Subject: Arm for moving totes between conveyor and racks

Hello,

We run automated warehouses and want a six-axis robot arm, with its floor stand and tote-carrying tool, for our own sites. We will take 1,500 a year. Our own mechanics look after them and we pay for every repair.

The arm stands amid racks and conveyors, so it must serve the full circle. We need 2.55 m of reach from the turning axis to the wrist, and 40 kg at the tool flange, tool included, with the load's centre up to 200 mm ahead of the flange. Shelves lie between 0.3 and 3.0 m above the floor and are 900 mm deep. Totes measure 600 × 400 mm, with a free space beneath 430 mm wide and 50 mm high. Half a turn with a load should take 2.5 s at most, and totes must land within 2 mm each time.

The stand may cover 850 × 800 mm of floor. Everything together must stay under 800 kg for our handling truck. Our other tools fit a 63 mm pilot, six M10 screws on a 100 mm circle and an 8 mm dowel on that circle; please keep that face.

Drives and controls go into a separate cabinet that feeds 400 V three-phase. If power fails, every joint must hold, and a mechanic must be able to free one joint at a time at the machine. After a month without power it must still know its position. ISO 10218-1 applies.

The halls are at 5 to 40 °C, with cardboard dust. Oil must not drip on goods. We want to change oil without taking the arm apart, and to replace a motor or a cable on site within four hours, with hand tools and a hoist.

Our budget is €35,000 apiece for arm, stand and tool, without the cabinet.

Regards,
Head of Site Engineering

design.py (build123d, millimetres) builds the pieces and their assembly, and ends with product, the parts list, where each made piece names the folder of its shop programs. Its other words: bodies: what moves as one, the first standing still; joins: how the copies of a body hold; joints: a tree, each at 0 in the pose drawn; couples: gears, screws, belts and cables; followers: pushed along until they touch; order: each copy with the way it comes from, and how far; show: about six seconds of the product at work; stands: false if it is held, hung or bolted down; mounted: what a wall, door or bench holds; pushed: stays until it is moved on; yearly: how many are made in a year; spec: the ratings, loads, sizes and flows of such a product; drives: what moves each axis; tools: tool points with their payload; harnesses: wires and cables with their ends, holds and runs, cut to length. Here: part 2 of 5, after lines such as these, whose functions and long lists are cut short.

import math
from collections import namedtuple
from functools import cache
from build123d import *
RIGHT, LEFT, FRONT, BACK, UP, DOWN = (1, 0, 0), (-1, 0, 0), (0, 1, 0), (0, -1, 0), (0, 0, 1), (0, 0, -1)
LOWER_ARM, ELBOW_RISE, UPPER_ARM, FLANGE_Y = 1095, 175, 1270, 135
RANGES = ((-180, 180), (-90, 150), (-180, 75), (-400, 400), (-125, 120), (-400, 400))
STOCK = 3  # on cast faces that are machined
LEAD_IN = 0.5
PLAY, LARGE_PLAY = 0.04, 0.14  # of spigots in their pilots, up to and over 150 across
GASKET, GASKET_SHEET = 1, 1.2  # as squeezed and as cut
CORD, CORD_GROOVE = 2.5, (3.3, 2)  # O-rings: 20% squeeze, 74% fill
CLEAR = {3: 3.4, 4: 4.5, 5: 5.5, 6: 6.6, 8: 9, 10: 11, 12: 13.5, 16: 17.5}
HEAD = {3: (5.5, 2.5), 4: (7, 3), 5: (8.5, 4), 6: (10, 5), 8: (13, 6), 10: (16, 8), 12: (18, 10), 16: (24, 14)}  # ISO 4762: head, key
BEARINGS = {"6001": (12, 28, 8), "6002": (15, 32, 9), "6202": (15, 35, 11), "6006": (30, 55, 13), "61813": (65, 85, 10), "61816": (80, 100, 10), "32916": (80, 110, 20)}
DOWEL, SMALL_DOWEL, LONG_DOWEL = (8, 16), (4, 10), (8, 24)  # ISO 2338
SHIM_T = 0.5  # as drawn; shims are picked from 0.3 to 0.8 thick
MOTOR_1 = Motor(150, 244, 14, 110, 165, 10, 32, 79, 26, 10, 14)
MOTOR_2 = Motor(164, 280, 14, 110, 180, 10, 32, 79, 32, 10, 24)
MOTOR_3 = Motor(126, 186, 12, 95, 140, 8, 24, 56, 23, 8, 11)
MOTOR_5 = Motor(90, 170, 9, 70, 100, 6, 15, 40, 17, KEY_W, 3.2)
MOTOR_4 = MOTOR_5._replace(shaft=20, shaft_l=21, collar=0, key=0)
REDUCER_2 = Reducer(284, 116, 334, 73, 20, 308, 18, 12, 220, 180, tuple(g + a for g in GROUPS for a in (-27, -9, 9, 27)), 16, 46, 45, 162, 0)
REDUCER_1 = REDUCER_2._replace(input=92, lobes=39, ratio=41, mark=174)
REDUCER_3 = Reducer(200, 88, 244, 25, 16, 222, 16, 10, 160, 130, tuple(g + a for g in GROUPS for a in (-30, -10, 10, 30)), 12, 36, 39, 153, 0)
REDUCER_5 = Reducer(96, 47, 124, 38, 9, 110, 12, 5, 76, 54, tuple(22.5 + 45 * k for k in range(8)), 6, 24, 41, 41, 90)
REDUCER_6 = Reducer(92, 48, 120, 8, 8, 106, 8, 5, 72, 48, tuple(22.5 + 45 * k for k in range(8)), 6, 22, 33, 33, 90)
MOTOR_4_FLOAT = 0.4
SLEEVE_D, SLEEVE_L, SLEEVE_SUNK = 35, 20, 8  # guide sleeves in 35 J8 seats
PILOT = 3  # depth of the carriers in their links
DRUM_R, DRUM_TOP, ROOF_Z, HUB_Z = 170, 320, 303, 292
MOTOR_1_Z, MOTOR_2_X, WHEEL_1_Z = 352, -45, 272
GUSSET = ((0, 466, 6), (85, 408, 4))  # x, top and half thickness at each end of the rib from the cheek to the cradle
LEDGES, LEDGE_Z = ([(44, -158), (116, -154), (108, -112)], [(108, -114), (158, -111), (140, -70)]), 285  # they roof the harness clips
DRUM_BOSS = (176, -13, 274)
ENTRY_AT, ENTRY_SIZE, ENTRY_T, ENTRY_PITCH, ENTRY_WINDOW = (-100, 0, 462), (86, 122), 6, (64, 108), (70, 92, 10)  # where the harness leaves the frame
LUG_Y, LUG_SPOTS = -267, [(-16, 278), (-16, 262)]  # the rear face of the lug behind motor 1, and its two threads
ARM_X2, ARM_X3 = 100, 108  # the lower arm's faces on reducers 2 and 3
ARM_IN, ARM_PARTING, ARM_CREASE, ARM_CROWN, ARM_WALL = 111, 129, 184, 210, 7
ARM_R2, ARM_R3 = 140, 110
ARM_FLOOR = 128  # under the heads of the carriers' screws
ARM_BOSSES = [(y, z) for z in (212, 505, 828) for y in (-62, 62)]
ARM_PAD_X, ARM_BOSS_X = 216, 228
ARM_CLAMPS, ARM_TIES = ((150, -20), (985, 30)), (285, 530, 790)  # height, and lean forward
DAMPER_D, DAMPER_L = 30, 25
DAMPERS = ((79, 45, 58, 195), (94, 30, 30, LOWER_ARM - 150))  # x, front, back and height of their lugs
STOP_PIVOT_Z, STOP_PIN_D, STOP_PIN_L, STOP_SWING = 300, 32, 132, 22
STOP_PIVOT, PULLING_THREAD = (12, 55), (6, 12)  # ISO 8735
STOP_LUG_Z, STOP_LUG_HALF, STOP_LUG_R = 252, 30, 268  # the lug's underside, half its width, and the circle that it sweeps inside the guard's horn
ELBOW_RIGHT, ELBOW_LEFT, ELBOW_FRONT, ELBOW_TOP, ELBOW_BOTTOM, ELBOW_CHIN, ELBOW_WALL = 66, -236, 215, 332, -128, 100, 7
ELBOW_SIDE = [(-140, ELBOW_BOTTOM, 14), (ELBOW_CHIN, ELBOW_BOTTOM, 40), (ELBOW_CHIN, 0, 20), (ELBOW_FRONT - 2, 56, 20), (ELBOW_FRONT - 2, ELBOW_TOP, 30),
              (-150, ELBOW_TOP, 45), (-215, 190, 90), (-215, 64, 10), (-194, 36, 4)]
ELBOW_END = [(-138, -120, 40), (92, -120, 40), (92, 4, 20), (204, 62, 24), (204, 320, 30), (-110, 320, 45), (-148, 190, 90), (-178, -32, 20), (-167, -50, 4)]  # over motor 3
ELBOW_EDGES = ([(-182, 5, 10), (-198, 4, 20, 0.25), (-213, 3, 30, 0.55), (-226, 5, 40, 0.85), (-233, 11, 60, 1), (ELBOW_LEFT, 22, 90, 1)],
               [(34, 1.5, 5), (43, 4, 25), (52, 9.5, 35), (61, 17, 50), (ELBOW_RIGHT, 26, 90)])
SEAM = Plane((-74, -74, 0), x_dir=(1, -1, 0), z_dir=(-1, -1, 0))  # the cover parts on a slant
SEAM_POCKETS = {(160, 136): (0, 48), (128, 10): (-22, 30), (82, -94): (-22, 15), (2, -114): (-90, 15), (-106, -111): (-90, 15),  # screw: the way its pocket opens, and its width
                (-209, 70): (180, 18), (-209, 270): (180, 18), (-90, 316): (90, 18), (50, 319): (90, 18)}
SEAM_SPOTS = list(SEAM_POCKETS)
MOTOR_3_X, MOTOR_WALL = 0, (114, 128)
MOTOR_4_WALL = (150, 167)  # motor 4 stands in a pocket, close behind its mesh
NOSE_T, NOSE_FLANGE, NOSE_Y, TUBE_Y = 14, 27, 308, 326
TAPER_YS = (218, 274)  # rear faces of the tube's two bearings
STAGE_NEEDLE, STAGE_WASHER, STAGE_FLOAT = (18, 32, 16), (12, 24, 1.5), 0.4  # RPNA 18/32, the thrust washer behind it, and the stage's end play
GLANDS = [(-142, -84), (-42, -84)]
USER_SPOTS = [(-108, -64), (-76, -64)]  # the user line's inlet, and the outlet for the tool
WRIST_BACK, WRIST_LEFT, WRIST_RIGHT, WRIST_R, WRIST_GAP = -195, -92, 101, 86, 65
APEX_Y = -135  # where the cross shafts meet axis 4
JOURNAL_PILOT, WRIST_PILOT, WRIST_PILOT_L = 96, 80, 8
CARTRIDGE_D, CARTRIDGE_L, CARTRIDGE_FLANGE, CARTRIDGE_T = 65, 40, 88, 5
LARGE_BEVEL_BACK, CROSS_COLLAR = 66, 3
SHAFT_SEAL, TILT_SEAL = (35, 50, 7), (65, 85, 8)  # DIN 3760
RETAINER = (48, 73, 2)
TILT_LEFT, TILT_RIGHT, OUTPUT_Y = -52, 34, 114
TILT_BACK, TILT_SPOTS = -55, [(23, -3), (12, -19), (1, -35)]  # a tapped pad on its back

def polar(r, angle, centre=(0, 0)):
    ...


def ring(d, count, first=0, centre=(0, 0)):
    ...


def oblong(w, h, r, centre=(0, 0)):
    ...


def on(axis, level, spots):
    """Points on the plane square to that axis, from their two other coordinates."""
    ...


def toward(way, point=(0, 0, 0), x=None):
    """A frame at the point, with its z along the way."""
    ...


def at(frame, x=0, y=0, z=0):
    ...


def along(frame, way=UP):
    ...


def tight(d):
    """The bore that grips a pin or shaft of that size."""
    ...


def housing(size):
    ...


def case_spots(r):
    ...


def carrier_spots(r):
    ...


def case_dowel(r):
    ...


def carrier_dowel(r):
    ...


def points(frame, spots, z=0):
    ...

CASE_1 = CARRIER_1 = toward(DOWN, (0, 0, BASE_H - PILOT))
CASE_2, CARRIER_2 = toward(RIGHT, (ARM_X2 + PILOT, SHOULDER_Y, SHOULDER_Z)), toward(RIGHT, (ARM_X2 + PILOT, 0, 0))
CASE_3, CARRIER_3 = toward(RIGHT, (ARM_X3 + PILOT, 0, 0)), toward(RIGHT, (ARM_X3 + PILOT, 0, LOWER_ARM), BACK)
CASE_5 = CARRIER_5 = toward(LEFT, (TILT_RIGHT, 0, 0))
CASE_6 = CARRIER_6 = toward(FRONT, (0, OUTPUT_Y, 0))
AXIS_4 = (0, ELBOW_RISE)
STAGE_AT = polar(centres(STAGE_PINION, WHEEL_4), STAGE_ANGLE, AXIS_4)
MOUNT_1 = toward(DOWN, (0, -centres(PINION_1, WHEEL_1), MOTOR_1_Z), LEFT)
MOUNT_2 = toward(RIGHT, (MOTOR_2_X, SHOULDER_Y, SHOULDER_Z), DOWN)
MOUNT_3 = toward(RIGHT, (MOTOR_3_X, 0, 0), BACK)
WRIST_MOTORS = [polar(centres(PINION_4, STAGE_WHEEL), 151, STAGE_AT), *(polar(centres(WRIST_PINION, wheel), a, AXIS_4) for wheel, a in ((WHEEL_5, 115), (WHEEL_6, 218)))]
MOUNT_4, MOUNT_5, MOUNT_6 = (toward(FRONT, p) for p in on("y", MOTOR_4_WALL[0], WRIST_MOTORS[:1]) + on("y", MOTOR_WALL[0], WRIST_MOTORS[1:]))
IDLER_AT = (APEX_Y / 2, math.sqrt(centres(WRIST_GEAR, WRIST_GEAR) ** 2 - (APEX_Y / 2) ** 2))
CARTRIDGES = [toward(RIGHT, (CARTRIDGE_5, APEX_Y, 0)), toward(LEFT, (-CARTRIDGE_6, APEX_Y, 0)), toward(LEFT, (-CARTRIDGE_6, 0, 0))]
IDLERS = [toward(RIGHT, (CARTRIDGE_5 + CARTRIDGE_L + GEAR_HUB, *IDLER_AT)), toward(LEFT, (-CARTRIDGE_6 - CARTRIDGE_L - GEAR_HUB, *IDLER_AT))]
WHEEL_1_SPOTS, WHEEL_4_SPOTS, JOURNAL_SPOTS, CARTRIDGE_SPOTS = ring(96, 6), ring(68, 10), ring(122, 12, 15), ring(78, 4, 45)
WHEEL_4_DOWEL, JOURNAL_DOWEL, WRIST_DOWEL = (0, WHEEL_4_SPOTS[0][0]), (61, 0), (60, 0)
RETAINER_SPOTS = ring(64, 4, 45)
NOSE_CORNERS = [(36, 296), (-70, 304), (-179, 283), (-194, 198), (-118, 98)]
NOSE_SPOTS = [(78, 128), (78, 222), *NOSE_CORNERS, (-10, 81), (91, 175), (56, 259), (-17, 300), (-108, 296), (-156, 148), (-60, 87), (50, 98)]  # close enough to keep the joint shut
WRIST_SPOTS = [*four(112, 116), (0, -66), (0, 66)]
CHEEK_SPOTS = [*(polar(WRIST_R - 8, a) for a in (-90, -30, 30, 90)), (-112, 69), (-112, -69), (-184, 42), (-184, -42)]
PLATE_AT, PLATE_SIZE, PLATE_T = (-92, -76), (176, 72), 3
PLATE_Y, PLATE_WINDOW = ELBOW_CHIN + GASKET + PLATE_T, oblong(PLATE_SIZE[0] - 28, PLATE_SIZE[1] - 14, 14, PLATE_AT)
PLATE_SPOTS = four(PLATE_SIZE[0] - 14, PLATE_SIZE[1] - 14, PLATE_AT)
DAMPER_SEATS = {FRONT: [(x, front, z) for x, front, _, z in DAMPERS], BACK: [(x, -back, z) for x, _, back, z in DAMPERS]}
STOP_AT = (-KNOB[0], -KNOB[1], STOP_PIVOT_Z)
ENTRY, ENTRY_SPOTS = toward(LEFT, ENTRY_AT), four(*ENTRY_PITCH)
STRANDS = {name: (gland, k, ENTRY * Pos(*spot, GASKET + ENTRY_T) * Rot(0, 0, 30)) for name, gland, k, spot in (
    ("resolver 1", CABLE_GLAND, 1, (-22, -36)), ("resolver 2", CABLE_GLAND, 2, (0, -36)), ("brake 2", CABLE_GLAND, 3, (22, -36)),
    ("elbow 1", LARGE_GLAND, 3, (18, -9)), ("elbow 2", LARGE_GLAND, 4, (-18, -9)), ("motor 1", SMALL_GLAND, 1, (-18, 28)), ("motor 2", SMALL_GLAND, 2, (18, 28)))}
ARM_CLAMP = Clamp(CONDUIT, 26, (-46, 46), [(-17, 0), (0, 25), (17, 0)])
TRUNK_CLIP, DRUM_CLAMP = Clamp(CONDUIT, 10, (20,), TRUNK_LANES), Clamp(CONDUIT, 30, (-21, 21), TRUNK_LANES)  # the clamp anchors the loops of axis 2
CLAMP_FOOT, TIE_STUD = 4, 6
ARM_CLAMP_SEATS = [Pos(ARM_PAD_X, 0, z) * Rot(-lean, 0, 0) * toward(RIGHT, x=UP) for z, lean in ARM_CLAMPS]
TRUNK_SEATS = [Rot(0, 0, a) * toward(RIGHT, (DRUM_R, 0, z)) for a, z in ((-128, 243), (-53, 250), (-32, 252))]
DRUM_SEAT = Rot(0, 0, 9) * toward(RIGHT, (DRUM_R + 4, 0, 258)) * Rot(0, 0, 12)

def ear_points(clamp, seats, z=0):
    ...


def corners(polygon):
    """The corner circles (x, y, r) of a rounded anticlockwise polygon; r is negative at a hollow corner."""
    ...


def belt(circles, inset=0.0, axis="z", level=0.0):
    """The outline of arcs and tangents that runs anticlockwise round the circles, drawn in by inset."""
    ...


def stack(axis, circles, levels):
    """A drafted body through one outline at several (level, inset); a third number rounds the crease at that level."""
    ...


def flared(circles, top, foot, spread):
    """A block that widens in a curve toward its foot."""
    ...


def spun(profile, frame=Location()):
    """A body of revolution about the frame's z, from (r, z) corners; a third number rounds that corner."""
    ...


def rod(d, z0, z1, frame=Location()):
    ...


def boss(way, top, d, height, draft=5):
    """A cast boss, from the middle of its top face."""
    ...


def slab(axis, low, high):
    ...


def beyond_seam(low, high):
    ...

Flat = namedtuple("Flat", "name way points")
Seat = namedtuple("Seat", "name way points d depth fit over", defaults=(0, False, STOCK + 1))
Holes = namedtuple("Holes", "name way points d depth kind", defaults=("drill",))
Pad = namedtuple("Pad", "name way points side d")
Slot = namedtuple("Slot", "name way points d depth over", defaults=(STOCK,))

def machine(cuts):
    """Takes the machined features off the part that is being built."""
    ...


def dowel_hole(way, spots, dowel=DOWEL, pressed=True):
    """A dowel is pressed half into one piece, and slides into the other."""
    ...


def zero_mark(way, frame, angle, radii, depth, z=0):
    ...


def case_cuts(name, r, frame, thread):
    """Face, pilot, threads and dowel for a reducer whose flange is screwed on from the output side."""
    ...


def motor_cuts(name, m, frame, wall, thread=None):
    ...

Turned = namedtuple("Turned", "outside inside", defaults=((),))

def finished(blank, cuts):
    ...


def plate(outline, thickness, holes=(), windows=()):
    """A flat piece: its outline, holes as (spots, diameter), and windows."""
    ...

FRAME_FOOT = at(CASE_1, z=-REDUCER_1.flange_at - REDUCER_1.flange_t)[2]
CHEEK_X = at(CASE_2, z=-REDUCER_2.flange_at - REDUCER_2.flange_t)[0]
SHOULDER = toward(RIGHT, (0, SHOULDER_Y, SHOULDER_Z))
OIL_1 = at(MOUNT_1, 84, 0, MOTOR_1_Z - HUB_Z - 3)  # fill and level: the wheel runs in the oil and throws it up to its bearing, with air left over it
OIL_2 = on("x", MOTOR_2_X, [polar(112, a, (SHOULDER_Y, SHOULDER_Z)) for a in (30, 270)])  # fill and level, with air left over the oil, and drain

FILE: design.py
@cache
def frame_skin():
    """A drum over reducer 1, with motor 1's block behind and the cheek for reducer 2 above. It parts at x = 0."""
    with BuildPart() as skin:
        add(spun([(0, FRAME_FOOT - STOCK - 9), (DRUM_R, FRAME_FOOT - STOCK), (DRUM_R, 284, 30), (146, DRUM_TOP - 6, 24), (0, DRUM_TOP + 8)], Rot(0, 0, 90)))
        cradle = corners([(-20, -64, 5), (88, -58, 26), (88, 120, 10), (-20, 120, 5)])
        add(flared(cradle, 404, 290, 24) & stack("x", oblong(400, 200, 5, (0, 302)), [(-2, 0), (130, 3)]))
        add(stack("x", corners([(60, 240, 5), (150, 236, 40), (205, 275, 30), (205, 350, 5), (60, 350, 5)]), [(-3, 0), (92, 3, 2.5)]))
        column = corners([(-68, 270, 5), (150, 262, 60), (262, 350, 40), (120, 600, 5), (-10, 600, 30), (-68, 440, 90)])
        add(stack("x", column, [(MOTOR_2_X + 3, 14), (MOTOR_2_X + 15, 1.5), (0, 0), (CHEEK_X - 2, 0.5)]))
        add(stack("x", corners([(-60, 380, 5), (40, 380, 5), (40, 610, 5), (-6, 610, 20)]), [(0, 0), (22, 2), (38, 16)]))
        web = corners([(-50, 420, 5), (260, 420, 5), (260, 630, 30), (160, 706, 30), (96, 706, 30), (-46, 676, 24)])
        add(stack("x", web, [(-22, 1, 2.5), (0, 0), (6, 0.5, 2.5)]))
        eye = [(-8, 644, 13), (30, 656, 13)]  # for the lifting hook
        add(stack("x", eye, [(-30, -2), (0, 0), (8, -1)]), mode=Mode.SUBTRACT)
        add(spun([(0, CHEEK_X + 1), (171, CHEEK_X + 1), (175, 110), (0, 110)], SHOULDER), mode=Mode.SUBTRACT)
        add(spun([(0, MOTOR_2_X - STOCK), (132, MOTOR_2_X - STOCK, 10), (178, -30, 14), (181, 0), (180, CHEEK_X + STOCK, 3), (0, CHEEK_X + STOCK)], SHOULDER))
        block = corners([(-77, -236, 16), (0, -239, 100), (77, -236, 16), (77, -82, 16), (0, -79, 100), (-77, -82, 16)])
        add(flared(block, MOTOR_1_Z + 8, 250, 9) & stack("x", oblong(240, 101, 5, (-160, MOTOR_1_Z - 45.5)), [(-100, 2.5), (0, 0), (100, 2.5)]))
        lug = corners([(-268, 222, 18), (-222, 222, 14), (-222, 340, 11), (-250, 340, 11), (-268, 290, 30)])
        add(stack("x", lug, [(-28, 1, 8), (0, 0), (28, 1, 8)]))
        add(stack("x", corners([(-284, 303, 4), (-251, 303, 4), (-251, 350, 4), (-284, 350, 4)]), [(-32, -1), (0, 0), (32, -1)]), mode=Mode.SUBTRACT)
        add(Solid.make_loft([belt([(5, 380, r), (5, top - r, r)], 0, "x", x) for x, top, r in GUSSET], ruled=True))
        for ledge in LEDGES:
            add(stack("z", corners([(*spot, 3) for spot in ledge]), [(LEDGE_Z - 10, 0), (LEDGE_Z + 10, 0)]) & stack("x", oblong(400, 12, 4, (0, LEDGE_Z)), [(0, 0), (160, 2.9)]))
        add(boss(RIGHT, DRUM_BOSS, 22, 14, 10))
        add(stack("z", oblong(DRUM_CLAMP.width + 2, 58, 6), [(-16, -4), (0, 0)]).moved(DRUM_SEAT))
        add(boss(LEFT, (-32, -32, 654), 16, 14, 6))
        stop_lug = corners([(90, STOP_LUG_Z, 5), (STOP_AT[1] + STOP_LUG_HALF + 2, STOP_LUG_Z, 8), (STOP_AT[1] + STOP_LUG_HALF + 2, 336, 12), (90, 310, 5)])
        add(stack("x", stop_lug, [(STOP_AT[0] - 62, 3.5, 2.5), (0, 0), (4, 0.5)]) & rod(2 * STOP_LUG_R, FRAME_FOOT, MOTOR_1_Z))
        hood_top = ENTRY_AT[2] + ENTRY_SIZE[1] / 2 + 3
        add(stack("x", oblong(ENTRY_SIZE[0] + 6, hood_top - ROOF_Z, 10, (0, (hood_top + ROOF_Z) / 2)), [(ENTRY_AT[0] - STOCK, 2.5), (0, 0)]))  # the hood over the harness
        add(boss(LEFT, (OIL_1[0] - 2, *OIL_1[1:]), 28, 14))
    return skin.part


@cache
def frame_rooms():
    """The gear case of axis 1 with the harness's way out to the left, and the pocket of reducer 2."""
    with BuildPart() as case:
        add(spun([(0, 150), (139, 150), (139, 232), (157, 250, 8), (157, 278, 16), (136, ROOF_Z, 10), (68, ROOF_Z), (62, HUB_Z - 2), (0, HUB_Z - 2)]))
        add(rod(MOTOR_1.pilot - 2 * STOCK, 266, MOTOR_1_Z + 50, Pos(at(MOUNT_1)[:2])))
        add(rod(72, HUB_Z - 5, 340))
        add(stack("x", corners([(-52, DRUM_TOP, 8), (62, DRUM_TOP, 8), (8, 390, 8), (-52, 390, 8)]), [(-26, 0), (80, 2)]))
        roof = ENTRY_AT[2] + ENTRY_WINDOW[1] / 2 + 4
        add(stack("x", oblong(76, roof - DRUM_TOP, 12, (0, (roof + DRUM_TOP) / 2 + 1)), [(ENTRY_AT[0] + 12, 0), (-28, 1, 6)]))
        add(stack("x", corners([(-34, 326, 8), (34, 326, 8), (2, 450, 12), (-34, 450, 12)]), [(-40, 0), (4, 1, 6)]))
        add(stack("z", oblong(*ENTRY_WINDOW), [(-20, 0), (40, 0)]).moved(ENTRY))
    return case.part, spun([(0, -19), (137.5, -19, 4), (139.5, 30), (0, 30)], SHOULDER)


FRAME_CUTS = [Flat("reducer 1 face", DOWN, [(0, 0, FRAME_FOOT)]), *case_cuts("reducer 1", REDUCER_1, CASE_1, 23)[1:],
              Seat("hub face", DOWN, [(0, 0, HUB_Z)], 132),
              Seat("bearing seat", DOWN, [(0, 0, HUB_Z)], housing("61816"), 10, True),
              Seat("bearing relief", DOWN, [(0, 0, HUB_Z + 10)], 92, 1),
              Seat("seal seat", DOWN, [(0, 0, ROOF_Z)], 80, 10, True),
              Slot("stop pin slot", DOWN, [(STOP_AT[0] + dx, STOP_AT[1], STOP_LUG_Z) for dx in (-20, 20)], STOP_PIN_D + 2, 80),
              *case_cuts("reducer 2", REDUCER_2, CASE_2, 23),
              Seat("motor 2 face", LEFT, [at(MOUNT_2)], 257, over=STOCK + 0.5), *motor_cuts("motor 2", MOTOR_2, MOUNT_2, 28, 17),
              Seat("oil plug seat", LEFT, [OIL_1], 32),
              Holes("axis 1 oil plug thread", LEFT, [OIL_1], 12, 36, "tap"),
              Holes("axis 2 oil plug threads", LEFT, OIL_2, 12, 30, "tap"),
              *(Slot("motor 1 face", UP, points(MOUNT_1, [(-140, y), (140, y)]), 100, 0, 6) for y in (-36, 36)),
              *motor_cuts("motor 1", MOTOR_1, MOUNT_1, 8),
              Seat("entry face", LEFT, [ENTRY_AT], 150),
              Holes("entry threads", LEFT, points(ENTRY, ENTRY_SPOTS), 5, 10, "tap"),
              Holes("stop pin pivot", FRONT, [at(Pos(STOP_AT), y=STOP_LUG_HALF)], tight(STOP_PIVOT[0]), STOP_PIVOT[1] + 2, "ream")]
DRUM_CUTS = [*(Holes("clip thread", along(seat), ear_points(TRUNK_CLIP, [seat]), 5, 7.5, "tap") for seat in TRUNK_SEATS),
             Holes("clamp threads", along(DRUM_SEAT), ear_points(DRUM_CLAMP, [DRUM_SEAT]), 5, 10, "tap"),
             Holes("accessory thread", RIGHT, [DRUM_BOSS], 8, 10, "tap"),
             Holes("gauge threads", BACK, on("y", LUG_Y, LUG_SPOTS), 5, 8, "tap")]


def make_frame():
    return finished(frame_skin().cut(*frame_rooms()), FRAME_CUTS + DRUM_CUTS)


def make_entry_plate():
    """Shuts the hood and carries the glands."""
    holes = [([at(ENTRY.inverse() * seat)[:2]], gland.thread + 0.4) for gland, _, seat in STRANDS.values()]
    return plate(belt(oblong(*ENTRY_SIZE, 8)), ENTRY_T, [(ENTRY_SPOTS, 6), *holes])


def make_entry_gasket():
    return plate(belt(oblong(*ENTRY_SIZE, 8)), GASKET_SHEET, [(ENTRY_SPOTS, CLEAR[5])], [belt(oblong(*ENTRY_WINDOW))])


# ================================================================ lower arm
ARM_OUTLINE = [(0, 0, ARM_R2), (-1856, 250, 2000), (3112, 900, -3000), (0, LOWER_ARM, ARM_R3), (-3112, 900, -3000), (1856, 250, 2000)]
ARM_WINDOWS = [[(-35, 84, 26), (35, 84, 26)], [(-22, LOWER_ARM - 57, 25), (22, LOWER_ARM - 57, 25)]]
ARM_CORE_HOLES = [[(0, z - 25, 25), (0, z + 25, 25)] for z in (300, 560, 820)]  # on the inner wall's middle line, for the prints that hold the core down


def horseshoe(z, end, outer, inner):
    """The pocket for the carrier's screws, round a tongue. end: 1 at the top of the arm, -1 at the bottom."""
    cup = spun([(inner + 5, ARM_FLOOR + 2, 3), (outer, ARM_FLOOR + 2, 3), (outer + 5, ARM_CROWN + 5), (inner, ARM_CROWN + 5)], toward(RIGHT, (0, 0, z), (0, 0, -end)))
    return cup & stack("x", oblong(400, 200, 5, (0, z + end * 86)), [(ARM_FLOOR, 0), (ARM_CROWN + 6, -5)])


@cache
def arm_skin():
    with BuildPart() as skin:
        seam = [(ARM_PARTING - 2, 0.3), (ARM_PARTING, -0.8), (ARM_PARTING + 2, 0.1)]  # the dressed ridge along the parting
        add(stack("x", ARM_OUTLINE, [(ARM_IN, 3, 9), *seam, (ARM_CREASE, 4, 10), (ARM_CROWN, 52, 40)]))
        add(boss(LEFT, (ARM_X2 - STOCK, 0, 0), 2 * ARM_R2 - 12, 30, 3))
        add(boss(LEFT, (ARM_X3 - STOCK, 0, LOWER_ARM), 2 * ARM_R3 - 16, 20, 3))
        add(horseshoe(0, -1, 120, 56), mode=Mode.SUBTRACT)
        add(horseshoe(LOWER_ARM, 1, 92, 44), mode=Mode.SUBTRACT)
        add([boss(RIGHT, p, 24, 38, 8) for p in on("x", ARM_BOSS_X + 2, ARM_BOSSES)])
        add([boss(RIGHT, p, 18, 12, 10) for p in ear_points(ARM_CLAMP, ARM_CLAMP_SEATS, 2)])
        add(stack("x", oblong(16, 56, 4, (-138, 160)), [(ARM_IN + 4, 1, 2), (ARM_PARTING, 0), (ARM_PARTING + 8, 0.5, 2)]))  # a pad for a gauge
        for x, front, back, z in DAMPERS:
            add(stack("x", oblong(front + back + 3, 36, 4, ((front - back) / 2, z)), [(x - DAMPER_D / 2 - 1, 0), (ARM_IN + 4, -1.5)]))
    return skin.part


@cache
def arm_room():
    """The hollow, cored through the two windows and the holes across from them."""
    with BuildPart() as room:
        add(stack("x", ARM_OUTLINE, [(ARM_IN + ARM_WALL, 3 + ARM_WALL, 5), (ARM_PARTING, ARM_WALL), (ARM_CREASE - 4, 4 + ARM_WALL, 5), (ARM_CROWN - ARM_WALL, 55, 30)]))
        add(slab("z", 30, LOWER_ARM - 30), mode=Mode.INTERSECT)
        add([boss(RIGHT, (ARM_FLOOR + 2, 0, z), d, 20, 60) for z, d in ((0, 270), (LOWER_ARM, 214))], mode=Mode.SUBTRACT)
        add(stack("x", [(0, 0, 46), (0, 50, 46)], [(ARM_FLOOR, 0, 6), (ARM_CROWN - 10, 1.5, 6)]))
        add(stack("x", [(0, LOWER_ARM - 50, 35), (0, LOWER_ARM, 35)], [(ARM_FLOOR, 0, 6), (ARM_CROWN - 40, 1, 6)]))
        add([stack("x", window, [(ARM_CREASE - 10, 0), (ARM_CROWN + 45, 2)]) for window in ARM_WINDOWS])
        add([stack("x", hole, [(ARM_IN - 30, 2), (ARM_PARTING, 0)]) for hole in ARM_CORE_HOLES])
    return room.part


def carrier_cuts(name, r, frame, face_r):
    x = at(frame)[0]
    return [Seat(f"{name} face", LEFT, [at(frame, z=-PILOT)], 2 * face_r),
            Seat(f"{name} pilot", LEFT, [at(frame, z=-PILOT)], r.out, PILOT, True),
            Holes(f"{name} screw holes", LEFT, points(frame, carrier_spots(r)), CLEAR[r.out_screw], ARM_FLOOR + 3 - x),
            dowel_hole(LEFT, points(frame, [carrier_dowel(r)])),
            zero_mark(LEFT, toward(RIGHT, at(frame)), r.mark, (face_r - 18, face_r - 4), 2.5, -PILOT),
            Seat(f"{name} screw seats", RIGHT, points(frame, carrier_spots(r), ARM_FLOOR - x), HEAD[r.out_screw][0] + 3)]


ARM_CUTS = [*carrier_cuts("axis 2", REDUCER_2, CARRIER_2, ARM_R2), *carrier_cuts("axis 3", REDUCER_3, CARRIER_3, ARM_R3),
            Seat("accessory bosses", RIGHT, on("x", ARM_BOSS_X, ARM_BOSSES), 28),
            Holes("accessory threads", RIGHT, on("x", ARM_BOSS_X, ARM_BOSSES), 8, 24, "tap"),
            Seat("clamp bosses", RIGHT, ear_points(ARM_CLAMP, ARM_CLAMP_SEATS), 22),
            Holes("clamp threads", RIGHT, ear_points(ARM_CLAMP, ARM_CLAMP_SEATS), 5, 16, "tap"),
            Holes("cable tie holes", RIGHT, [(ARM_CROWN, 0, z) for z in ARM_TIES], TIE_STUD, ARM_WALL + 1),
            Holes("lifting eye thread", RIGHT, [(ARM_CROWN, 0, LOWER_ARM + 24)], 16, 26, "tap"),
            Slot("gate", FRONT, [(ARM_PARTING + 10, 142.5, z) for z in (100, 340)], 63, 0, 6),
            *(cut for way, spots in DAMPER_SEATS.items() for cut in (Seat("damper seats", way, spots, DAMPER_D + 2), Holes("damper threads", way, spots, 8, 14, "tap")))]


def make_lower_arm():
    return finished(arm_skin() - arm_room(), ARM_CUTS)


# ================================================================ elbow
ELBOW_SEAT_X = at(CASE_3, z=-REDUCER_3.flange_at - REDUCER_3.flange_t)[0]
ELBOW_BOSSES = [(-78, 194), (-78, 284), (60, 284)]
FILLER_AT, REAR_BOSS = (38, -87, -132), (60, -152, -50)
OIL_4 = [(-146, 254), (-96, 128)]  # to fill and to drain
# Reducer 3's oil is changed from outside. With the upper arm 70 degrees down, the drain is lowest and the filler sets the level.
# Each leads to a sump in the floor of the reducer's pocket
POCKET_3_X, DRAIN_3, SUMP_R, SUMP = 19, (15, 115, -30), 80, (24, 9)
FILLER_ANGLE, DRAIN_ANGLE = (math.degrees(math.atan2(z, y)) for _, y, z in (FILLER_AT, DRAIN_3))
OIL_WAY = Rot(FILLER_ANGLE, 0, 0) * Pos(POCKET_3_X - 2, SUMP_R + 8, 0) * Rot(0, 0, 24) * toward(BACK)  # drilled on a slant from the pocket
# The tube's side load passes from the gear case into reducer 3's pocket through the case's thick floor and a web with a solid root
GEAR_FLOOR = [(120, 5, 3), (192, 40, 3), (192, 66, 3), (120, 34, 3)]
POCKET_WEB_FOOT, POCKET_WEB_T = [(100, 0, 3), (118, 10, 3)], 14
POCKET_WEB, POCKET_WEB_ROOT = [*POCKET_WEB_FOOT, (118, 186, 3), (-10, 96, 3)], [*POCKET_WEB_FOOT, (118, 70, 3), (70, 70, 3)]
GEAR_MOUTH = [(*AXIS_4, 83), (20, 262, 22), (*WRIST_MOTORS[1], 44), (*WRIST_MOTORS[0], 40), (*STAGE_AT, 80), (*WRIST_MOTORS[2], 40)]


@cache
def elbow_form(wall=0):
    """Housing and cover as one body, or with a wall, the room inside them."""
    def section(x, inset, slope, share=0):
        outline = [tuple(a + share * (b - a) for a, b in zip(*pair)) for pair in zip(ELBOW_SIDE, ELBOW_END)]
        inward, sideways = polar(wall, slope)
        return belt(corners(outline), inset + inward, "x", x - math.copysign(sideways, x))

    left, right = ([section(*row) for row in rows] for rows in ELBOW_EDGES)
    return Solid.make_loft([left[0], section(0, 0, 0), right[0]], ruled=True).fuse(Solid.make_loft(left), Solid.make_loft(right))


def seam_pockets(levels):
    """The grooves for the cover's screws, or with a negative inset, the metal round them."""
    return [stack("z", oblong(60, wide, 6, (22, 0)), levels).moved(SEAM.location * Pos(spot) * Rot(0, 0, angle)) for spot, (angle, wide) in SEAM_POCKETS.items()]


@cache
def elbow_skin():
    """The whole form with the housing's bosses; the core takes off what lies behind the seam."""
    with BuildPart() as skin:
        add(elbow_form())
        add(spun([(0, -14), (112, -14, 6), (125, 0), (REDUCER_3.flange / 2, ELBOW_SEAT_X + STOCK, 2), (0, ELBOW_SEAT_X + STOCK)], toward(RIGHT, x=UP)))
        add(spun([(0, 90), (60, 90), (98, 168, 30), (98, ELBOW_FRONT - 4), (0, ELBOW_FRONT - 4)], toward(FRONT, (0, 0, ELBOW_RISE), LEFT)))
        add(stack("y", NOSE_OUTLINE, [(ELBOW_FRONT - 20, 0), (ELBOW_FRONT + STOCK, 0)]))
        add(stack("y", oblong(*PLATE_SIZE, 8, PLATE_AT), [(ELBOW_CHIN - 22, 0), (ELBOW_CHIN + STOCK, 0)]))
        add([boss(RIGHT, p, 18, 10, 15) for p in on("x", ELBOW_RIGHT + 6, ELBOW_BOSSES)])
        add(spun([(0, -60), (14, -60, 8), (21, 0), (19, FILLER_AT[0] + 2, 3), (0, FILLER_AT[0] + 2)], toward(RIGHT, (0, *FILLER_AT[1:]))))
        add(spun([(0, -90), (6, -90, 3), (10, 0), (8, 50, 4), (0, 50)], toward(RIGHT, (0, -22, ELBOW_BOTTOM + 2))))
        add(stack("x", oblong(62, 10, 4, (-54, ELBOW_BOTTOM + 1)), [(-36, 0.9), (0, 0), (34, 0.9)]))
        add(stack("x", [(*REAR_BOSS[1:], 11), (-134, -116, 13), (*FILLER_AT[1:], 10)], [(-20, 6), (0, 0), (46, 1.5, 3)]))  # the rib between the two bosses
        add(boss(RIGHT, REAR_BOSS, 24, 26, 3))
        add(stack("x", [(-166, 26, 7), (-158, 2, 7)], [(50, 0), (ELBOW_RIGHT + 5, 1, 2)]))  # the arm's damper lug passes this pad and the next at 7
        add(boss(RIGHT, (ELBOW_RIGHT + 5, -146, 56), 13, 9, 15))
        reach = DAMPERS[1][1] + DAMPER_L  # the dampers meet this pad 2 degrees past the range
        ends = [polar(side * reach, a + 90, polar(r, a)) for side, a, radii in ((1, RANGES[2][1] - 88, (130, 170)), (-1, RANGES[2][0] + 268, (170, 130))) for r in radii]
        add(stack("x", corners([(*p, 4) for p in (*ends[:2], polar(186, 38), *ends[2:], polar(140, 38))]), [(0, -1.7), (ARM_IN - 8, 0.5)]))
        add(spun([(0, POCKET_3_X), (95, POCKET_3_X, 4), (97.5, 80), (0, 80)], toward(RIGHT)), mode=Mode.SUBTRACT)
    return skin.part

@cache
def elbow_rooms():
    """The motor room, open at the seam, and the gear case in front of the motor wall."""
    with BuildPart() as motors:
        add(elbow_form(ELBOW_WALL) & slab("y", -300, MOTOR_WALL[0] - 2))
        add(boss(LEFT, (MOTOR_3_X - 2, 0, 0), 214, 70, 2), mode=Mode.SUBTRACT)
        add(rod(REDUCER_3.flange + 6, ELBOW_SEAT_X - 32, 90, toward(RIGHT)), mode=Mode.SUBTRACT)
        add(stack("x", corners(POCKET_WEB), [(MOTOR_3_X - 2, 0), (MOTOR_3_X - 2 + POCKET_WEB_T, 0)]), mode=Mode.SUBTRACT)
        add(stack("x", corners(POCKET_WEB_ROOT), [(MOTOR_3_X, 0), (ELBOW_RIGHT, 0)]), mode=Mode.SUBTRACT)
        add([boss(LEFT, (x - deep, y, z), d, 40) for (x, y, z), deep, d in ((FILLER_AT, 10, 52), (REAR_BOSS, 22, 20))], mode=Mode.SUBTRACT)
        add([boss(LEFT, p, 18, 20) for p in on("x", ELBOW_RIGHT - 23, ELBOW_BOSSES)], mode=Mode.SUBTRACT)  # they keep the accessory threads blind
        add(stack("x", [(*polar(r, FILLER_ANGLE), 9) for r in (112, 156)], [(-22, 0, 4), (ELBOW_RIGHT, -1.5)]), mode=Mode.SUBTRACT)  # the rib round the oil way
        add(seam_pockets([(-24, -2), (10, -4)]), mode=Mode.SUBTRACT)
        add(stack("y", PLATE_WINDOW, [(60, 0), (ELBOW_CHIN + 30, 0)]))
        add(stack("y", oblong(106, 106, 22, WRIST_MOTORS[0]), [(MOTOR_WALL[0] - 10, 0), (MOTOR_4_WALL[0] - 2, 1)]))
    with BuildPart() as gears:
        add(elbow_form(ELBOW_WALL) & slab("y", MOTOR_WALL[1], ELBOW_FRONT - NOSE_FLANGE))
        add(spun([(0, 140), (56, 140), (83, 166), (83, ELBOW_FRONT - NOSE_FLANGE - 1), (0, ELBOW_FRONT - NOSE_FLANGE - 1)], toward(FRONT, (0, 0, ELBOW_RISE), LEFT)))
        add(stack("y", GEAR_MOUTH, [(ELBOW_FRONT - 32, 0.5), (ELBOW_FRONT + 40, 0.5)]))
        add(stack("y", oblong(122, 122, 28, WRIST_MOTORS[0]), [(MOTOR_WALL[0], 0), (MOTOR_4_WALL[1], 2, 5)]), mode=Mode.SUBTRACT)
        add(boss(FRONT, *on("y", MOTOR_4_WALL[1], [STAGE_AT]), 52, 44, 2), mode=Mode.SUBTRACT)
        add(stack("x", corners(GEAR_FLOOR), [(ELBOW_LEFT, 0), (ELBOW_RIGHT, 0)]), mode=Mode.SUBTRACT)
    return motors.part, gears.part


def elbow_casting():
    return elbow_skin().cut(*elbow_rooms(), beyond_seam(2, 400))


NOSE_OUTLINE = [(*AXIS_4, 101), *((*spot, 10) for spot in NOSE_CORNERS), (-20, 82, 11)]
NOSE_DOWELS = [(-124, 293), (34, 89)]
STAGE_FOOT, STAGE_HEAD = MOTOR_4_WALL[1] - BEARINGS["6202"][2], ELBOW_FRONT + STAGE_NEEDLE[2]
ELBOW_CUTS = [*case_cuts("reducer 3", REDUCER_3, CASE_3, 22),
              Seat("accessory bosses", RIGHT, on("x", ELBOW_RIGHT + 4, ELBOW_BOSSES), 24),
              Holes("accessory threads", RIGHT, on("x", ELBOW_RIGHT + 4, ELBOW_BOSSES), 8, 16, "tap"),
              Seat("filler boss", RIGHT, [FILLER_AT], 38, over=24),
              Holes("filler thread", RIGHT, [FILLER_AT], 12, 24, "tap"),
              Seat("oil sumps", RIGHT, on("x", POCKET_3_X, [polar(SUMP_R, a) for a in (FILLER_ANGLE, DRAIN_ANGLE)]), *SUMP),
              Holes("rear boss thread", RIGHT, [REAR_BOSS], 8, 12, "tap"),
              Seat("motor 3 pilot", RIGHT, [(POCKET_3_X, 0, 0)], MOTOR_3.pilot, 22, True),
              Pad("motor 3 face", LEFT, [at(MOUNT_3)], 146, 80), motor_cuts("motor 3", MOTOR_3, MOUNT_3, 0, 22)[1],
              Flat("gear cover face", FRONT, [(0, ELBOW_FRONT, 0)]),
              Holes("gear cover threads", FRONT, on("y", ELBOW_FRONT, NOSE_SPOTS), 8, 18, "tap"),
              dowel_hole(FRONT, on("y", ELBOW_FRONT, NOSE_DOWELS), LONG_DOWEL),  # they guide the cover before the stage's bearing enters
              Seat("wrist motor pilots", FRONT, on("y", MOTOR_WALL[1], WRIST_MOTORS[1:]), MOTOR_5.pilot, 17, True),
              Seat("motor 4 pilot", FRONT, on("y", MOTOR_4_WALL[1], WRIST_MOTORS[:1]), MOTOR_4.pilot + MOTOR_4_FLOAT, 20, True),
              Seat("bearing seat", FRONT, on("y", MOTOR_4_WALL[1], [STAGE_AT]), housing("6202"), BEARINGS["6202"][2], True),
              Seat("bearing relief", FRONT, on("y", STAGE_FOOT, [STAGE_AT]), 28, 1),
              Seat("cable plate face", FRONT, on("y", ELBOW_CHIN, [(PLATE_AT[0] + dx, PLATE_AT[1]) for dx in (-52, 0, 52)]), 100, over=30),
              Holes("cable plate threads", FRONT, on("y", ELBOW_CHIN, PLATE_SPOTS), 5, 11, "tap"),
              Seat("drain plug seat", FRONT, [DRAIN_3], 24, over=10),
              Holes("drain plug thread", FRONT, [DRAIN_3], 12, 13, "tap"),
              Pad("motor faces", BACK, [at(mount) for mount in (MOUNT_4, MOUNT_5, MOUNT_6)], 100, 50),
              Holes("motor threads", BACK, [p for mount in (MOUNT_4, MOUNT_5, MOUNT_6) for p in points(mount, ring(MOTOR_4.circle, 4, 45))], 6, 16, "tap"),
              Flat("seam", along(SEAM.location), [at(SEAM.location)]),
              Holes("cover threads", along(SEAM.location), points(SEAM.location, SEAM_SPOTS), 6, 12, "tap")]
OIL_WAY_CUTS = [Holes("oil way", along(OIL_WAY), [at(OIL_WAY)], 8, 77), Holes("filler bore", RIGHT, [FILLER_AT], 9, 57), Holes("drain", FRONT, [DRAIN_3], 9, 36)]


def make_elbow_housing():
    return finished(elbow_casting(), ELBOW_CUTS + OIL_WAY_CUTS)


COVER_SEAT, COVER_WALL, COVER_STEP = 10, 6, oblong(200, 200, 8, (-287, -285))  # the step ends the raised top on the left


@cache
def elbow_cover_skin():
    """In the seam's frame."""
    return elbow_form().cut(beyond_seam(-500, GASKET - 2), *seam_pockets([(COVER_SEAT, 0), (300, -5.5)]), stack("z", COVER_STEP, [(-50, 0), (ELBOW_TOP, 0)])).moved(SEAM.location.inverse())


@cache
def elbow_cover_room():
    return elbow_form(COVER_WALL).cut(beyond_seam(-500, GASKET - 3), *seam_pockets([(-10, -4), (300, -10)]), stack("z", COVER_STEP, [(-50, -COVER_WALL), (ELBOW_TOP, -COVER_WALL)])).moved(SEAM.location.inverse())


ELBOW_COVER_CUTS = [Flat("seam", DOWN, [(0, 0, GASKET)]), Holes("screw holes", DOWN, on("z", GASKET, SEAM_SPOTS), CLEAR[6], COVER_SEAT)]


def make_elbow_cover():
    return finished(elbow_cover_skin() - elbow_cover_room(), ELBOW_COVER_CUTS)


def make_elbow_gasket():
    outer, inner = ((elbow_form(wall).moved(SEAM.location.inverse()) - slab("z", 0, 500)).faces().filter_by(Plane.XY)[0] for wall in (0.5, ELBOW_WALL))
    with BuildPart() as seal:
        with BuildSketch():
            add(outer)
            add(inner, mode=Mode.SUBTRACT)
            with Locations(*SEAM_SPOTS):
                Circle(16)
                Circle(CLEAR[6] / 2, mode=Mode.SUBTRACT)
            add(outer, mode=Mode.INTERSECT)
        extrude(amount=GASKET_SHEET, dir=UP)
    return seal.part


def make_cable_plate():
    return plate(belt(oblong(*PLATE_SIZE, 8, PLATE_AT)), PLATE_T, [(PLATE_SPOTS, CLEAR[5]), (GLANDS, 25.4), (USER_SPOTS, 20.4)])


def make_cable_plate_gasket():
    return plate(belt(oblong(*PLATE_SIZE, 8, PLATE_AT)), GASKET_SHEET, [(PLATE_SPOTS, CLEAR[5])], [belt(PLATE_WINDOW)])


AXIS_4_FRAME = toward(FRONT, (0, 0, ELBOW_RISE))


@cache
def gear_cover_skin():
    """Closes the gear case and carries the tube's two taper roller bearings."""
    with BuildPart() as cover:
        add(stack("y", NOSE_OUTLINE, [(ELBOW_FRONT - 2, 0), (ELBOW_FRONT + NOSE_T + 1.5, 0.6)]))
        add(spun([(0, ELBOW_FRONT), (82, ELBOW_FRONT), (81, ELBOW_FRONT + NOSE_T + 2), (76, ELBOW_FRONT + 30, 20), (73, NOSE_Y + 2, 4), (0, NOSE_Y + 2)], AXIS_4_FRAME))
        add(boss(FRONT, *on("y", STAGE_HEAD + 9, [STAGE_AT]), STAGE_NEEDLE[1] + 16, 14))
    return cover.part


def gear_cover_room():
    return spun([(0, ELBOW_FRONT - 3), (52, ELBOW_FRONT - 3), (50, 256), (52.5, NOSE_Y + 3), (0, NOSE_Y + 3)], AXIS_4_FRAME)


SEAL_4, MARK_4 = (90, 115, 12), (70, 78)
# The dowels bring the stage's two bearings into line: the near one centres the cover, the far one clocks it in a slot that points at the first.
NOSE_DOWEL_FIT = LONG_DOWEL[0] + 0.02
NOSE_SLOT = [tuple(Vector(NOSE_DOWELS[1]) + (Vector(NOSE_DOWELS[0]) - Vector(NOSE_DOWELS[1])).normalized() * side)[:2] for side in (-1, 1)]
GEAR_COVER_CUTS = [Flat("joint face", BACK, [(0, ELBOW_FRONT, 0)]),  # bedded in flange sealant, which isn't drawn
                   Seat("rear bearing seat", BACK, on("y", ELBOW_FRONT, [AXIS_4]), housing("32916"), TAPER_YS[0] + 20 - ELBOW_FRONT, True),
                   Seat("needle bearing seat", BACK, on("y", ELBOW_FRONT, [STAGE_AT]), tight(STAGE_NEEDLE[1]), STAGE_NEEDLE[2], True),
                   Seat("thrust washer seat", BACK, on("y", STAGE_HEAD, [STAGE_AT]), STAGE_WASHER[1] + 0.5, STAGE_WASHER[2] + 0.1, over=1),
                   Holes("screw holes", BACK, on("y", ELBOW_FRONT, NOSE_SPOTS), CLEAR[8], NOSE_T + 3),
                   Holes("dowel hole", BACK, on("y", ELBOW_FRONT, NOSE_DOWELS[:1]), NOSE_DOWEL_FIT, NOSE_T + 2, "ream"),
                   Slot("dowel slot", BACK, on("y", ELBOW_FRONT, NOSE_SLOT), NOSE_DOWEL_FIT, NOSE_T + 2),
                   Flat("nose", FRONT, [(0, NOSE_Y, 0)]),
                   Seat("seal seat", FRONT, on("y", NOSE_Y, [AXIS_4]), SEAL_4[1], SEAL_4[2], True),
                   Seat("front bearing seat", FRONT, on("y", NOSE_Y - SEAL_4[2], [AXIS_4]), housing("32916"), NOSE_Y - SEAL_4[2] - TAPER_YS[1], True),
                   Seat("screw seats", FRONT, on("y", ELBOW_FRONT + NOSE_T, NOSE_SPOTS), 15),
                   zero_mark(FRONT, AXIS_4_FRAME, 90, MARK_4, 4, NOSE_Y),
                   Seat("oil plug seats", FRONT, on("y", ELBOW_FRONT + NOSE_T, OIL_4), 24),
                   Holes("oil plug threads", BACK, on("y", ELBOW_FRONT, OIL_4), 12, NOSE_T + 6, "tap")]


def make_gear_cover():
    return finished(gear_cover_skin() - gear_cover_room(), GEAR_COVER_CUTS)


# ================================================================ tube and wrist
TUBE_END = UPPER_ARM + WRIST_BACK
TUBE_FLANGE_T = 24
APEX = UPPER_ARM + APEX_Y
# Both drive shafts are located here, by their bevels, and float in the elbow, as the tube grows more than they do
RETAINER_Y = APEX - LARGE_BEVEL_BACK - SHIM_T
FRONT_BEARING_Y = RETAINER_Y - BEARINGS["6006"][2]
TUBE_FLANGE = corners([(-88, -48, 16), (-66, -77, 16), (0, -80, 200), (72, -77, 16), (97, -48, 16), (99, 0, 200), (97, 48, 16), (72, 77, 16), (0, 80, 200), (-66, 77, 16), (-88, 48, 16), (-90, 0, 200)])


@cache
def tube_skin():
    with BuildPart() as skin:
        add(spun([(0, TUBE_Y - 8), (73, TUBE_Y - 2), (73, TUBE_Y + 30, 20), (63, TUBE_Y + 70, 80), (51, 830, 900), (49, TUBE_END - 62, 36), (70, TUBE_END - 34),
                  (70, TUBE_END - 10), (44, TUBE_END - 10), (43, TUBE_END + WRIST_PILOT_L + 2), (0, TUBE_END + WRIST_PILOT_L + 2)], toward(FRONT)))
        flange = stack("y", TUBE_FLANGE, [(TUBE_END - 40, 12), (TUBE_END - 26, 0, 6), (TUBE_END + 5, 0)])
        add(flange & stack("z", oblong(240, 99, 5, (0, TUBE_END - 46)), [(-90, 1.8), (0, 0), (90, 1.8)]))
        add([stack("z", oblong(28, 16, 4, (x, TUBE_END - 12)), [(-83, 0.5, 1.5), (-76, 0)]) for x in (-25, 25)])  # pads for a gauge
    return skin.part


def tube_room():
    return spun([(0, TUBE_Y - 70), (45, TUBE_Y - 70), (45, TUBE_Y + 26), (57, TUBE_Y + 62, 20), (45, 830), (43, TUBE_END - 54, 20), (22, TUBE_END - 30), (22, TUBE_END + 70), (0, TUBE_END + 70)], toward(FRONT))


Spigot = namedtuple("Spigot", "name way points d height outer")
TUBE_SPIGOT = Spigot("wrist face and spigot", FRONT, [(0, TUBE_END, 0)], WRIST_PILOT - PLAY, WRIST_PILOT_L, 230)
TUBE_CUTS = [Flat("journal face", BACK, [(0, TUBE_Y, 0)]),
             Seat("journal pilot", BACK, [(0, TUBE_Y, 0)], JOURNAL_PILOT, 6, True),
             Seat("O-ring recess", BACK, [(0, TUBE_Y, 0)], JOURNAL_PILOT + 2 * CORD_GROOVE[0], CORD_GROOVE[1]),
             dowel_hole(BACK, on("y", TUBE_Y, [JOURNAL_DOWEL])),
             Holes("journal threads", BACK, on("y", TUBE_Y, JOURNAL_SPOTS), 8, 20, "tap"),
             Flat("spigot end", FRONT, [(0, TUBE_END + WRIST_PILOT_L, 0)]),
             Seat("retainer recess", FRONT, [(0, TUBE_END + WRIST_PILOT_L, 0)], RETAINER[1] + 1, TUBE_END + WRIST_PILOT_L - RETAINER_Y),
             Seat("bearing seat", FRONT, [(0, RETAINER_Y, 0)], housing("6006"), BEARINGS["6006"][2], True),
             Seat("seal seat", FRONT, [(0, FRONT_BEARING_Y, 0)], SHAFT_SEAL[1], SHAFT_SEAL[2] + 1, True),
             Holes("retainer threads", FRONT, on("y", RETAINER_Y, RETAINER_SPOTS), 4, 10, "tap"),
             dowel_hole(FRONT, on("y", TUBE_END, [WRIST_DOWEL])),
             Holes("wrist screw holes", FRONT, on("y", TUBE_END, WRIST_SPOTS), CLEAR[8], TUBE_FLANGE_T + 2)]


def tube_pockets():
    """Cored pockets for the heads of the wrist's screws."""
    return [stack("y", [(x, z, 9), (1.5 * x, 1.5 * z, 11)], [(TUBE_END - 75, 0), (TUBE_END - TUBE_FLANGE_T, 0)]) for x, z in WRIST_SPOTS]


def make_arm_tube():
    with BuildPart() as tube:
        add(tube_skin().cut(tube_room(), *tube_pockets()))
        r, h = TUBE_SPIGOT.d / 2, TUBE_SPIGOT.height
        add(spun([(r, 0), (TUBE_SPIGOT.outer / 2, 0), (TUBE_SPIGOT.outer / 2, h + 5), (r - LEAD_IN, h + 5), (r - LEAD_IN, h), (r, h - LEAD_IN)], toward(FRONT, TUBE_SPIGOT.points[0])), mode=Mode.SUBTRACT)
        machine(TUBE_CUTS)
    return tube.part


def cheek_outline(half, back=WRIST_BACK):
    return [(0, 0, WRIST_R), (-92, 42, 40), (back + 10, half - 10, 10), (back + 10, 10 - half, 10), (-92, -42, 40)]


CHEEK = cheek_outline(54)
CHEEK_POCKET = [(0, 0, 69), (*IDLER_AT, 42), (APEX_Y, 0, 48)]
CHEEK_FLOORS = (79.5, -74)
CARTRIDGE_FACE = CARTRIDGE_L - CARTRIDGE_T - SHIM_T


@cache
def wrist_skin():
    """Both cheeks as one body, with their gear pockets. It parts at x = 0."""
    with BuildPart() as skin:
        rows = [(WRIST_LEFT - 2, 54, 0), (-66, 77, -1), (0, 77, -2.5), (72, 77, -1), (WRIST_RIGHT + 2, 54, 0)]
        add(Solid.make_loft([belt(cheek_outline(half, WRIST_BACK - 2), inset, "x", x) for x, half, inset in rows], ruled=True))
        for floor, rim, idler in zip(CHEEK_FLOORS, (WRIST_RIGHT + 3, WRIST_LEFT - 3), IDLERS):
            add(stack("x", CHEEK_POCKET, [(floor, 1, 2), (rim, 0)]), mode=Mode.SUBTRACT)
            add(boss(along(idler), at(idler, z=2), 17, 12))
    return skin.part


@cache
def wrist_rooms():
    """The gap in which the tilt housing swings, and the bevel case behind it."""
    with BuildPart() as gap:
        crotch = [(130, -120, 5), (130, 120, 5), (-168, 120, 5), (APEX_Y, 0, -42), (-168, -120, 5)]
        add(stack("x", crotch, [(WRIST_LEFT, 0), (WRIST_RIGHT, 0)]) & stack("z", [(0, -76, WRIST_GAP), (0, 200, WRIST_GAP)], [(-118, 0), (118, 0)]))
        add([boss(LEFT, (54, 0, 0), 124, 15, 10), boss(RIGHT, (-55, 0, 0), 96, 14, 20)], mode=Mode.SUBTRACT)
    bevels = spun([(0, WRIST_BACK - 50), (37, WRIST_BACK - 50), (36, APEX_Y - 20), (30, APEX_Y), (0, APEX_Y)], toward(FRONT))
    return gap.part, bevels + spun([(0, -34), (35, -34, 4), (35, 43, 4), (0, 43)], toward(RIGHT, (0, APEX_Y, 0)))


def cartridge_cuts(frame):
    z, way = CARTRIDGE_FACE, along(frame)
    return [Seat("cartridge face", way, [at(frame, z=z)], CARTRIDGE_FLANGE + 2, over=8),
            Seat("cartridge bore", way, [at(frame, z=z)], CARTRIDGE_D, z + 4 if at(frame)[1] else 15, True),
            Holes("cartridge threads", way, points(frame, CARTRIDGE_SPOTS, z), 4, 8, "tap")]


WRIST_CUTS = [Flat("right cover face", RIGHT, [(WRIST_RIGHT, 0, 0)]), Flat("left cover face", LEFT, [(WRIST_LEFT, 0, 0)]),
              *(cut for frame in CARTRIDGES for cut in cartridge_cuts(frame)),
              Seat("pivot O-ring recess", LEFT, [at(CARTRIDGES[2], z=CARTRIDGE_FACE)], CARTRIDGE_D + 2 * CORD_GROOVE[1], CORD_GROOVE[0], True),
              Seat("reducer 5 face", RIGHT, [at(CASE_5, z=-REDUCER_5.flange_at)], REDUCER_5.flange + 2, over=10),
              Seat("reducer 5 pilot", RIGHT, [at(CASE_5, z=-REDUCER_5.flange_at)], REDUCER_5.body, 20, True),
              Holes("reducer 5 case threads", RIGHT, points(CASE_5, case_spots(REDUCER_5), -REDUCER_5.flange_at), 5, 12.5, "tap"),
              dowel_hole(RIGHT, points(CASE_5, [case_dowel(REDUCER_5)], -REDUCER_5.flange_at), SMALL_DOWEL),
              *(cut for idler in IDLERS for cut in (Seat("idler boss", along(idler), [at(idler)], 22), Holes("idler pin hole", along(idler), [at(idler)], tight(BEARINGS["6001"][0]), 24, "ream"))),
              Holes("right cover threads", RIGHT, on("x", WRIST_RIGHT, CHEEK_SPOTS), 5, 11, "tap"),
              Holes("left cover threads", LEFT, on("x", WRIST_LEFT, CHEEK_SPOTS), 5, 11, "tap"),
              Flat("tube face", BACK, [(0, WRIST_BACK, 0)]),
              Seat("tube pilot", BACK, [(0, WRIST_BACK, 0)], WRIST_PILOT, WRIST_PILOT_L + 1, True),
              Seat("O-ring recess", BACK, [(0, WRIST_BACK, 0)], WRIST_PILOT + 2 * CORD_GROOVE[0], CORD_GROOVE[1]),
              dowel_hole(BACK, on("y", WRIST_BACK, [WRIST_DOWEL]), pressed=False),
              Holes("tube threads", BACK, on("y", WRIST_BACK, WRIST_SPOTS), 8, 18, "tap")]


def make_wrist_body():
    return finished(wrist_skin().cut(*wrist_rooms()), WRIST_CUTS)


COVER_T = 6


@cache
def wrist_cover_skin():
    """The right cheek's cover, with its raised ring on axis 5."""
    with BuildPart() as cover:
        add(stack("z", CHEEK, [(-2, 0), (COVER_T + 1, 0.5), (COVER_T + 5, 8)]))
        add(spun([(0, 0), (74, 0), (74, 10.5), (69, 11.5, 3), (68, 17, 2), (58, 17, 2), (55, 13, 2), (36, 13, 2), (33, 15, 2), (0, 16)]))
        add(stack("z", [(-98, -24, 4), (-76, -31, 4)], [(COVER_T + 3, 0), (COVER_T + 7, -1)]), mode=Mode.SUBTRACT)
    return cover.part


def wrist_cover_room():
    return stack("z", CHEEK_POCKET, [(-3, 0), (5, 6, 3)])


WRIST_COVER_CUTS = [Flat("joint face", DOWN, [(0, 0, 0)]), Holes("screw holes", DOWN, on("z", 0, CHEEK_SPOTS), CLEAR[5], COVER_T + 6),
                    Seat("screw seats", UP, on("z", COVER_T, CHEEK_SPOTS), 11, over=8)]
WRIST_OIL = [(-70, -38), (40, 40)]  # to fill and to drain
WRIST_PLATE_CUTS = [Holes("plug threads", UP, on("z", COVER_T, WRIST_OIL), 6, COVER_T + 3, "tap")]


def make_wrist_cover():
    return finished(wrist_cover_skin() - wrist_cover_room(), WRIST_COVER_CUTS)


def wrist_plate_blank():
    return plate(belt(CHEEK), COVER_T, [(CHEEK_SPOTS, 6)])


def make_wrist_plate():
    """The left cheek's cover."""
    return finished(wrist_plate_blank(), WRIST_PLATE_CUTS)


def make_wrist_gasket():
    return plate(belt(CHEEK), GASKET_SHEET, [(CHEEK_SPOTS, CLEAR[5])], [belt(CHEEK_POCKET)])


TILT_FACE = at(CASE_6, z=-REDUCER_6.flange_at - REDUCER_6.flange_t)[1]


@cache
def tilt_skin():
    """A barrel on axis 5 and a bell on axis 6. It parts at z = 0."""
    with BuildPart() as skin:
        add(spun([(0, TILT_LEFT - 6), (50, TILT_LEFT - 2, 3), (50, TILT_RIGHT + 4, 3), (0, TILT_RIGHT + 8)], toward(RIGHT)))
        add(spun([(0, 0), (34, 0), (53, 64, 20), (REDUCER_6.flange / 2, 80, 10), (REDUCER_6.flange / 2, TILT_FACE + 2), (0, TILT_FACE + 6)], toward(FRONT)))
        add(stack("z", oblong(40, 40, 6, (11, TILT_BACK + 20)), [(-46, 1.2, 4), (0, 0), (8, 0.3, 2)]))
        add(stack("z", oblong(16, 22, 4, (0, TILT_BACK + 6)), [(0, 0), (26, 1, 2)]))
    return skin.part


def tilt_room():
    bell = spun([(0, -10), (23, -10), (23, 56, 4), (42, 62, 4), (43, TILT_FACE + 40), (0, TILT_FACE + 40)], toward(FRONT))
    return bell + spun([(0, TILT_LEFT - 40), (39, TILT_LEFT - 40), (39, 14, 6), (0, 14)], toward(RIGHT))


TILT_CUTS = [Flat("reducer 6 face", FRONT, [(0, TILT_FACE, 0)]), *case_cuts("reducer 6", REDUCER_6, CASE_6, 10)[1:],
             Seat("right face", RIGHT, [(TILT_RIGHT + 2, 0, 0)], 104, over=20),
             Seat("carrier pilot", RIGHT, [(TILT_RIGHT + 2, 0, 0)], REDUCER_5.out, 2, True),
             Holes("carrier threads", RIGHT, points(CARRIER_5, carrier_spots(REDUCER_5)), 6, 11, "tap"),
             dowel_hole(RIGHT, points(CARRIER_5, [carrier_dowel(REDUCER_5)]), SMALL_DOWEL),
             zero_mark(RIGHT, CARRIER_5, REDUCER_5.mark, (47, 55), 4, -2),
             Seat("left face", LEFT, [(TILT_LEFT, 0, 0)], 108, over=8),
             Seat("bearing and seal seat", LEFT, [(TILT_LEFT, 0, 0)], housing("61813"), TILT_SEAL[2] + BEARINGS["61813"][2], True)]
TILT_PAD_CUTS = [Holes("accessory threads", BACK, on("y", TILT_BACK, TILT_SPOTS), 5, 8, "tap")]


def make_tilt_housing():
    return finished(tilt_skin() - tilt_room(), TILT_CUTS + TILT_PAD_CUTS)


# ================================================================ turned pieces
SHAFT_D, OUTER_D = 15, 30
GUIDE_SLEEVE = Turned([(SLEEVE_D - PLAY, SLEEVE_L)], [(CLEAR[16], SLEEVE_L)])
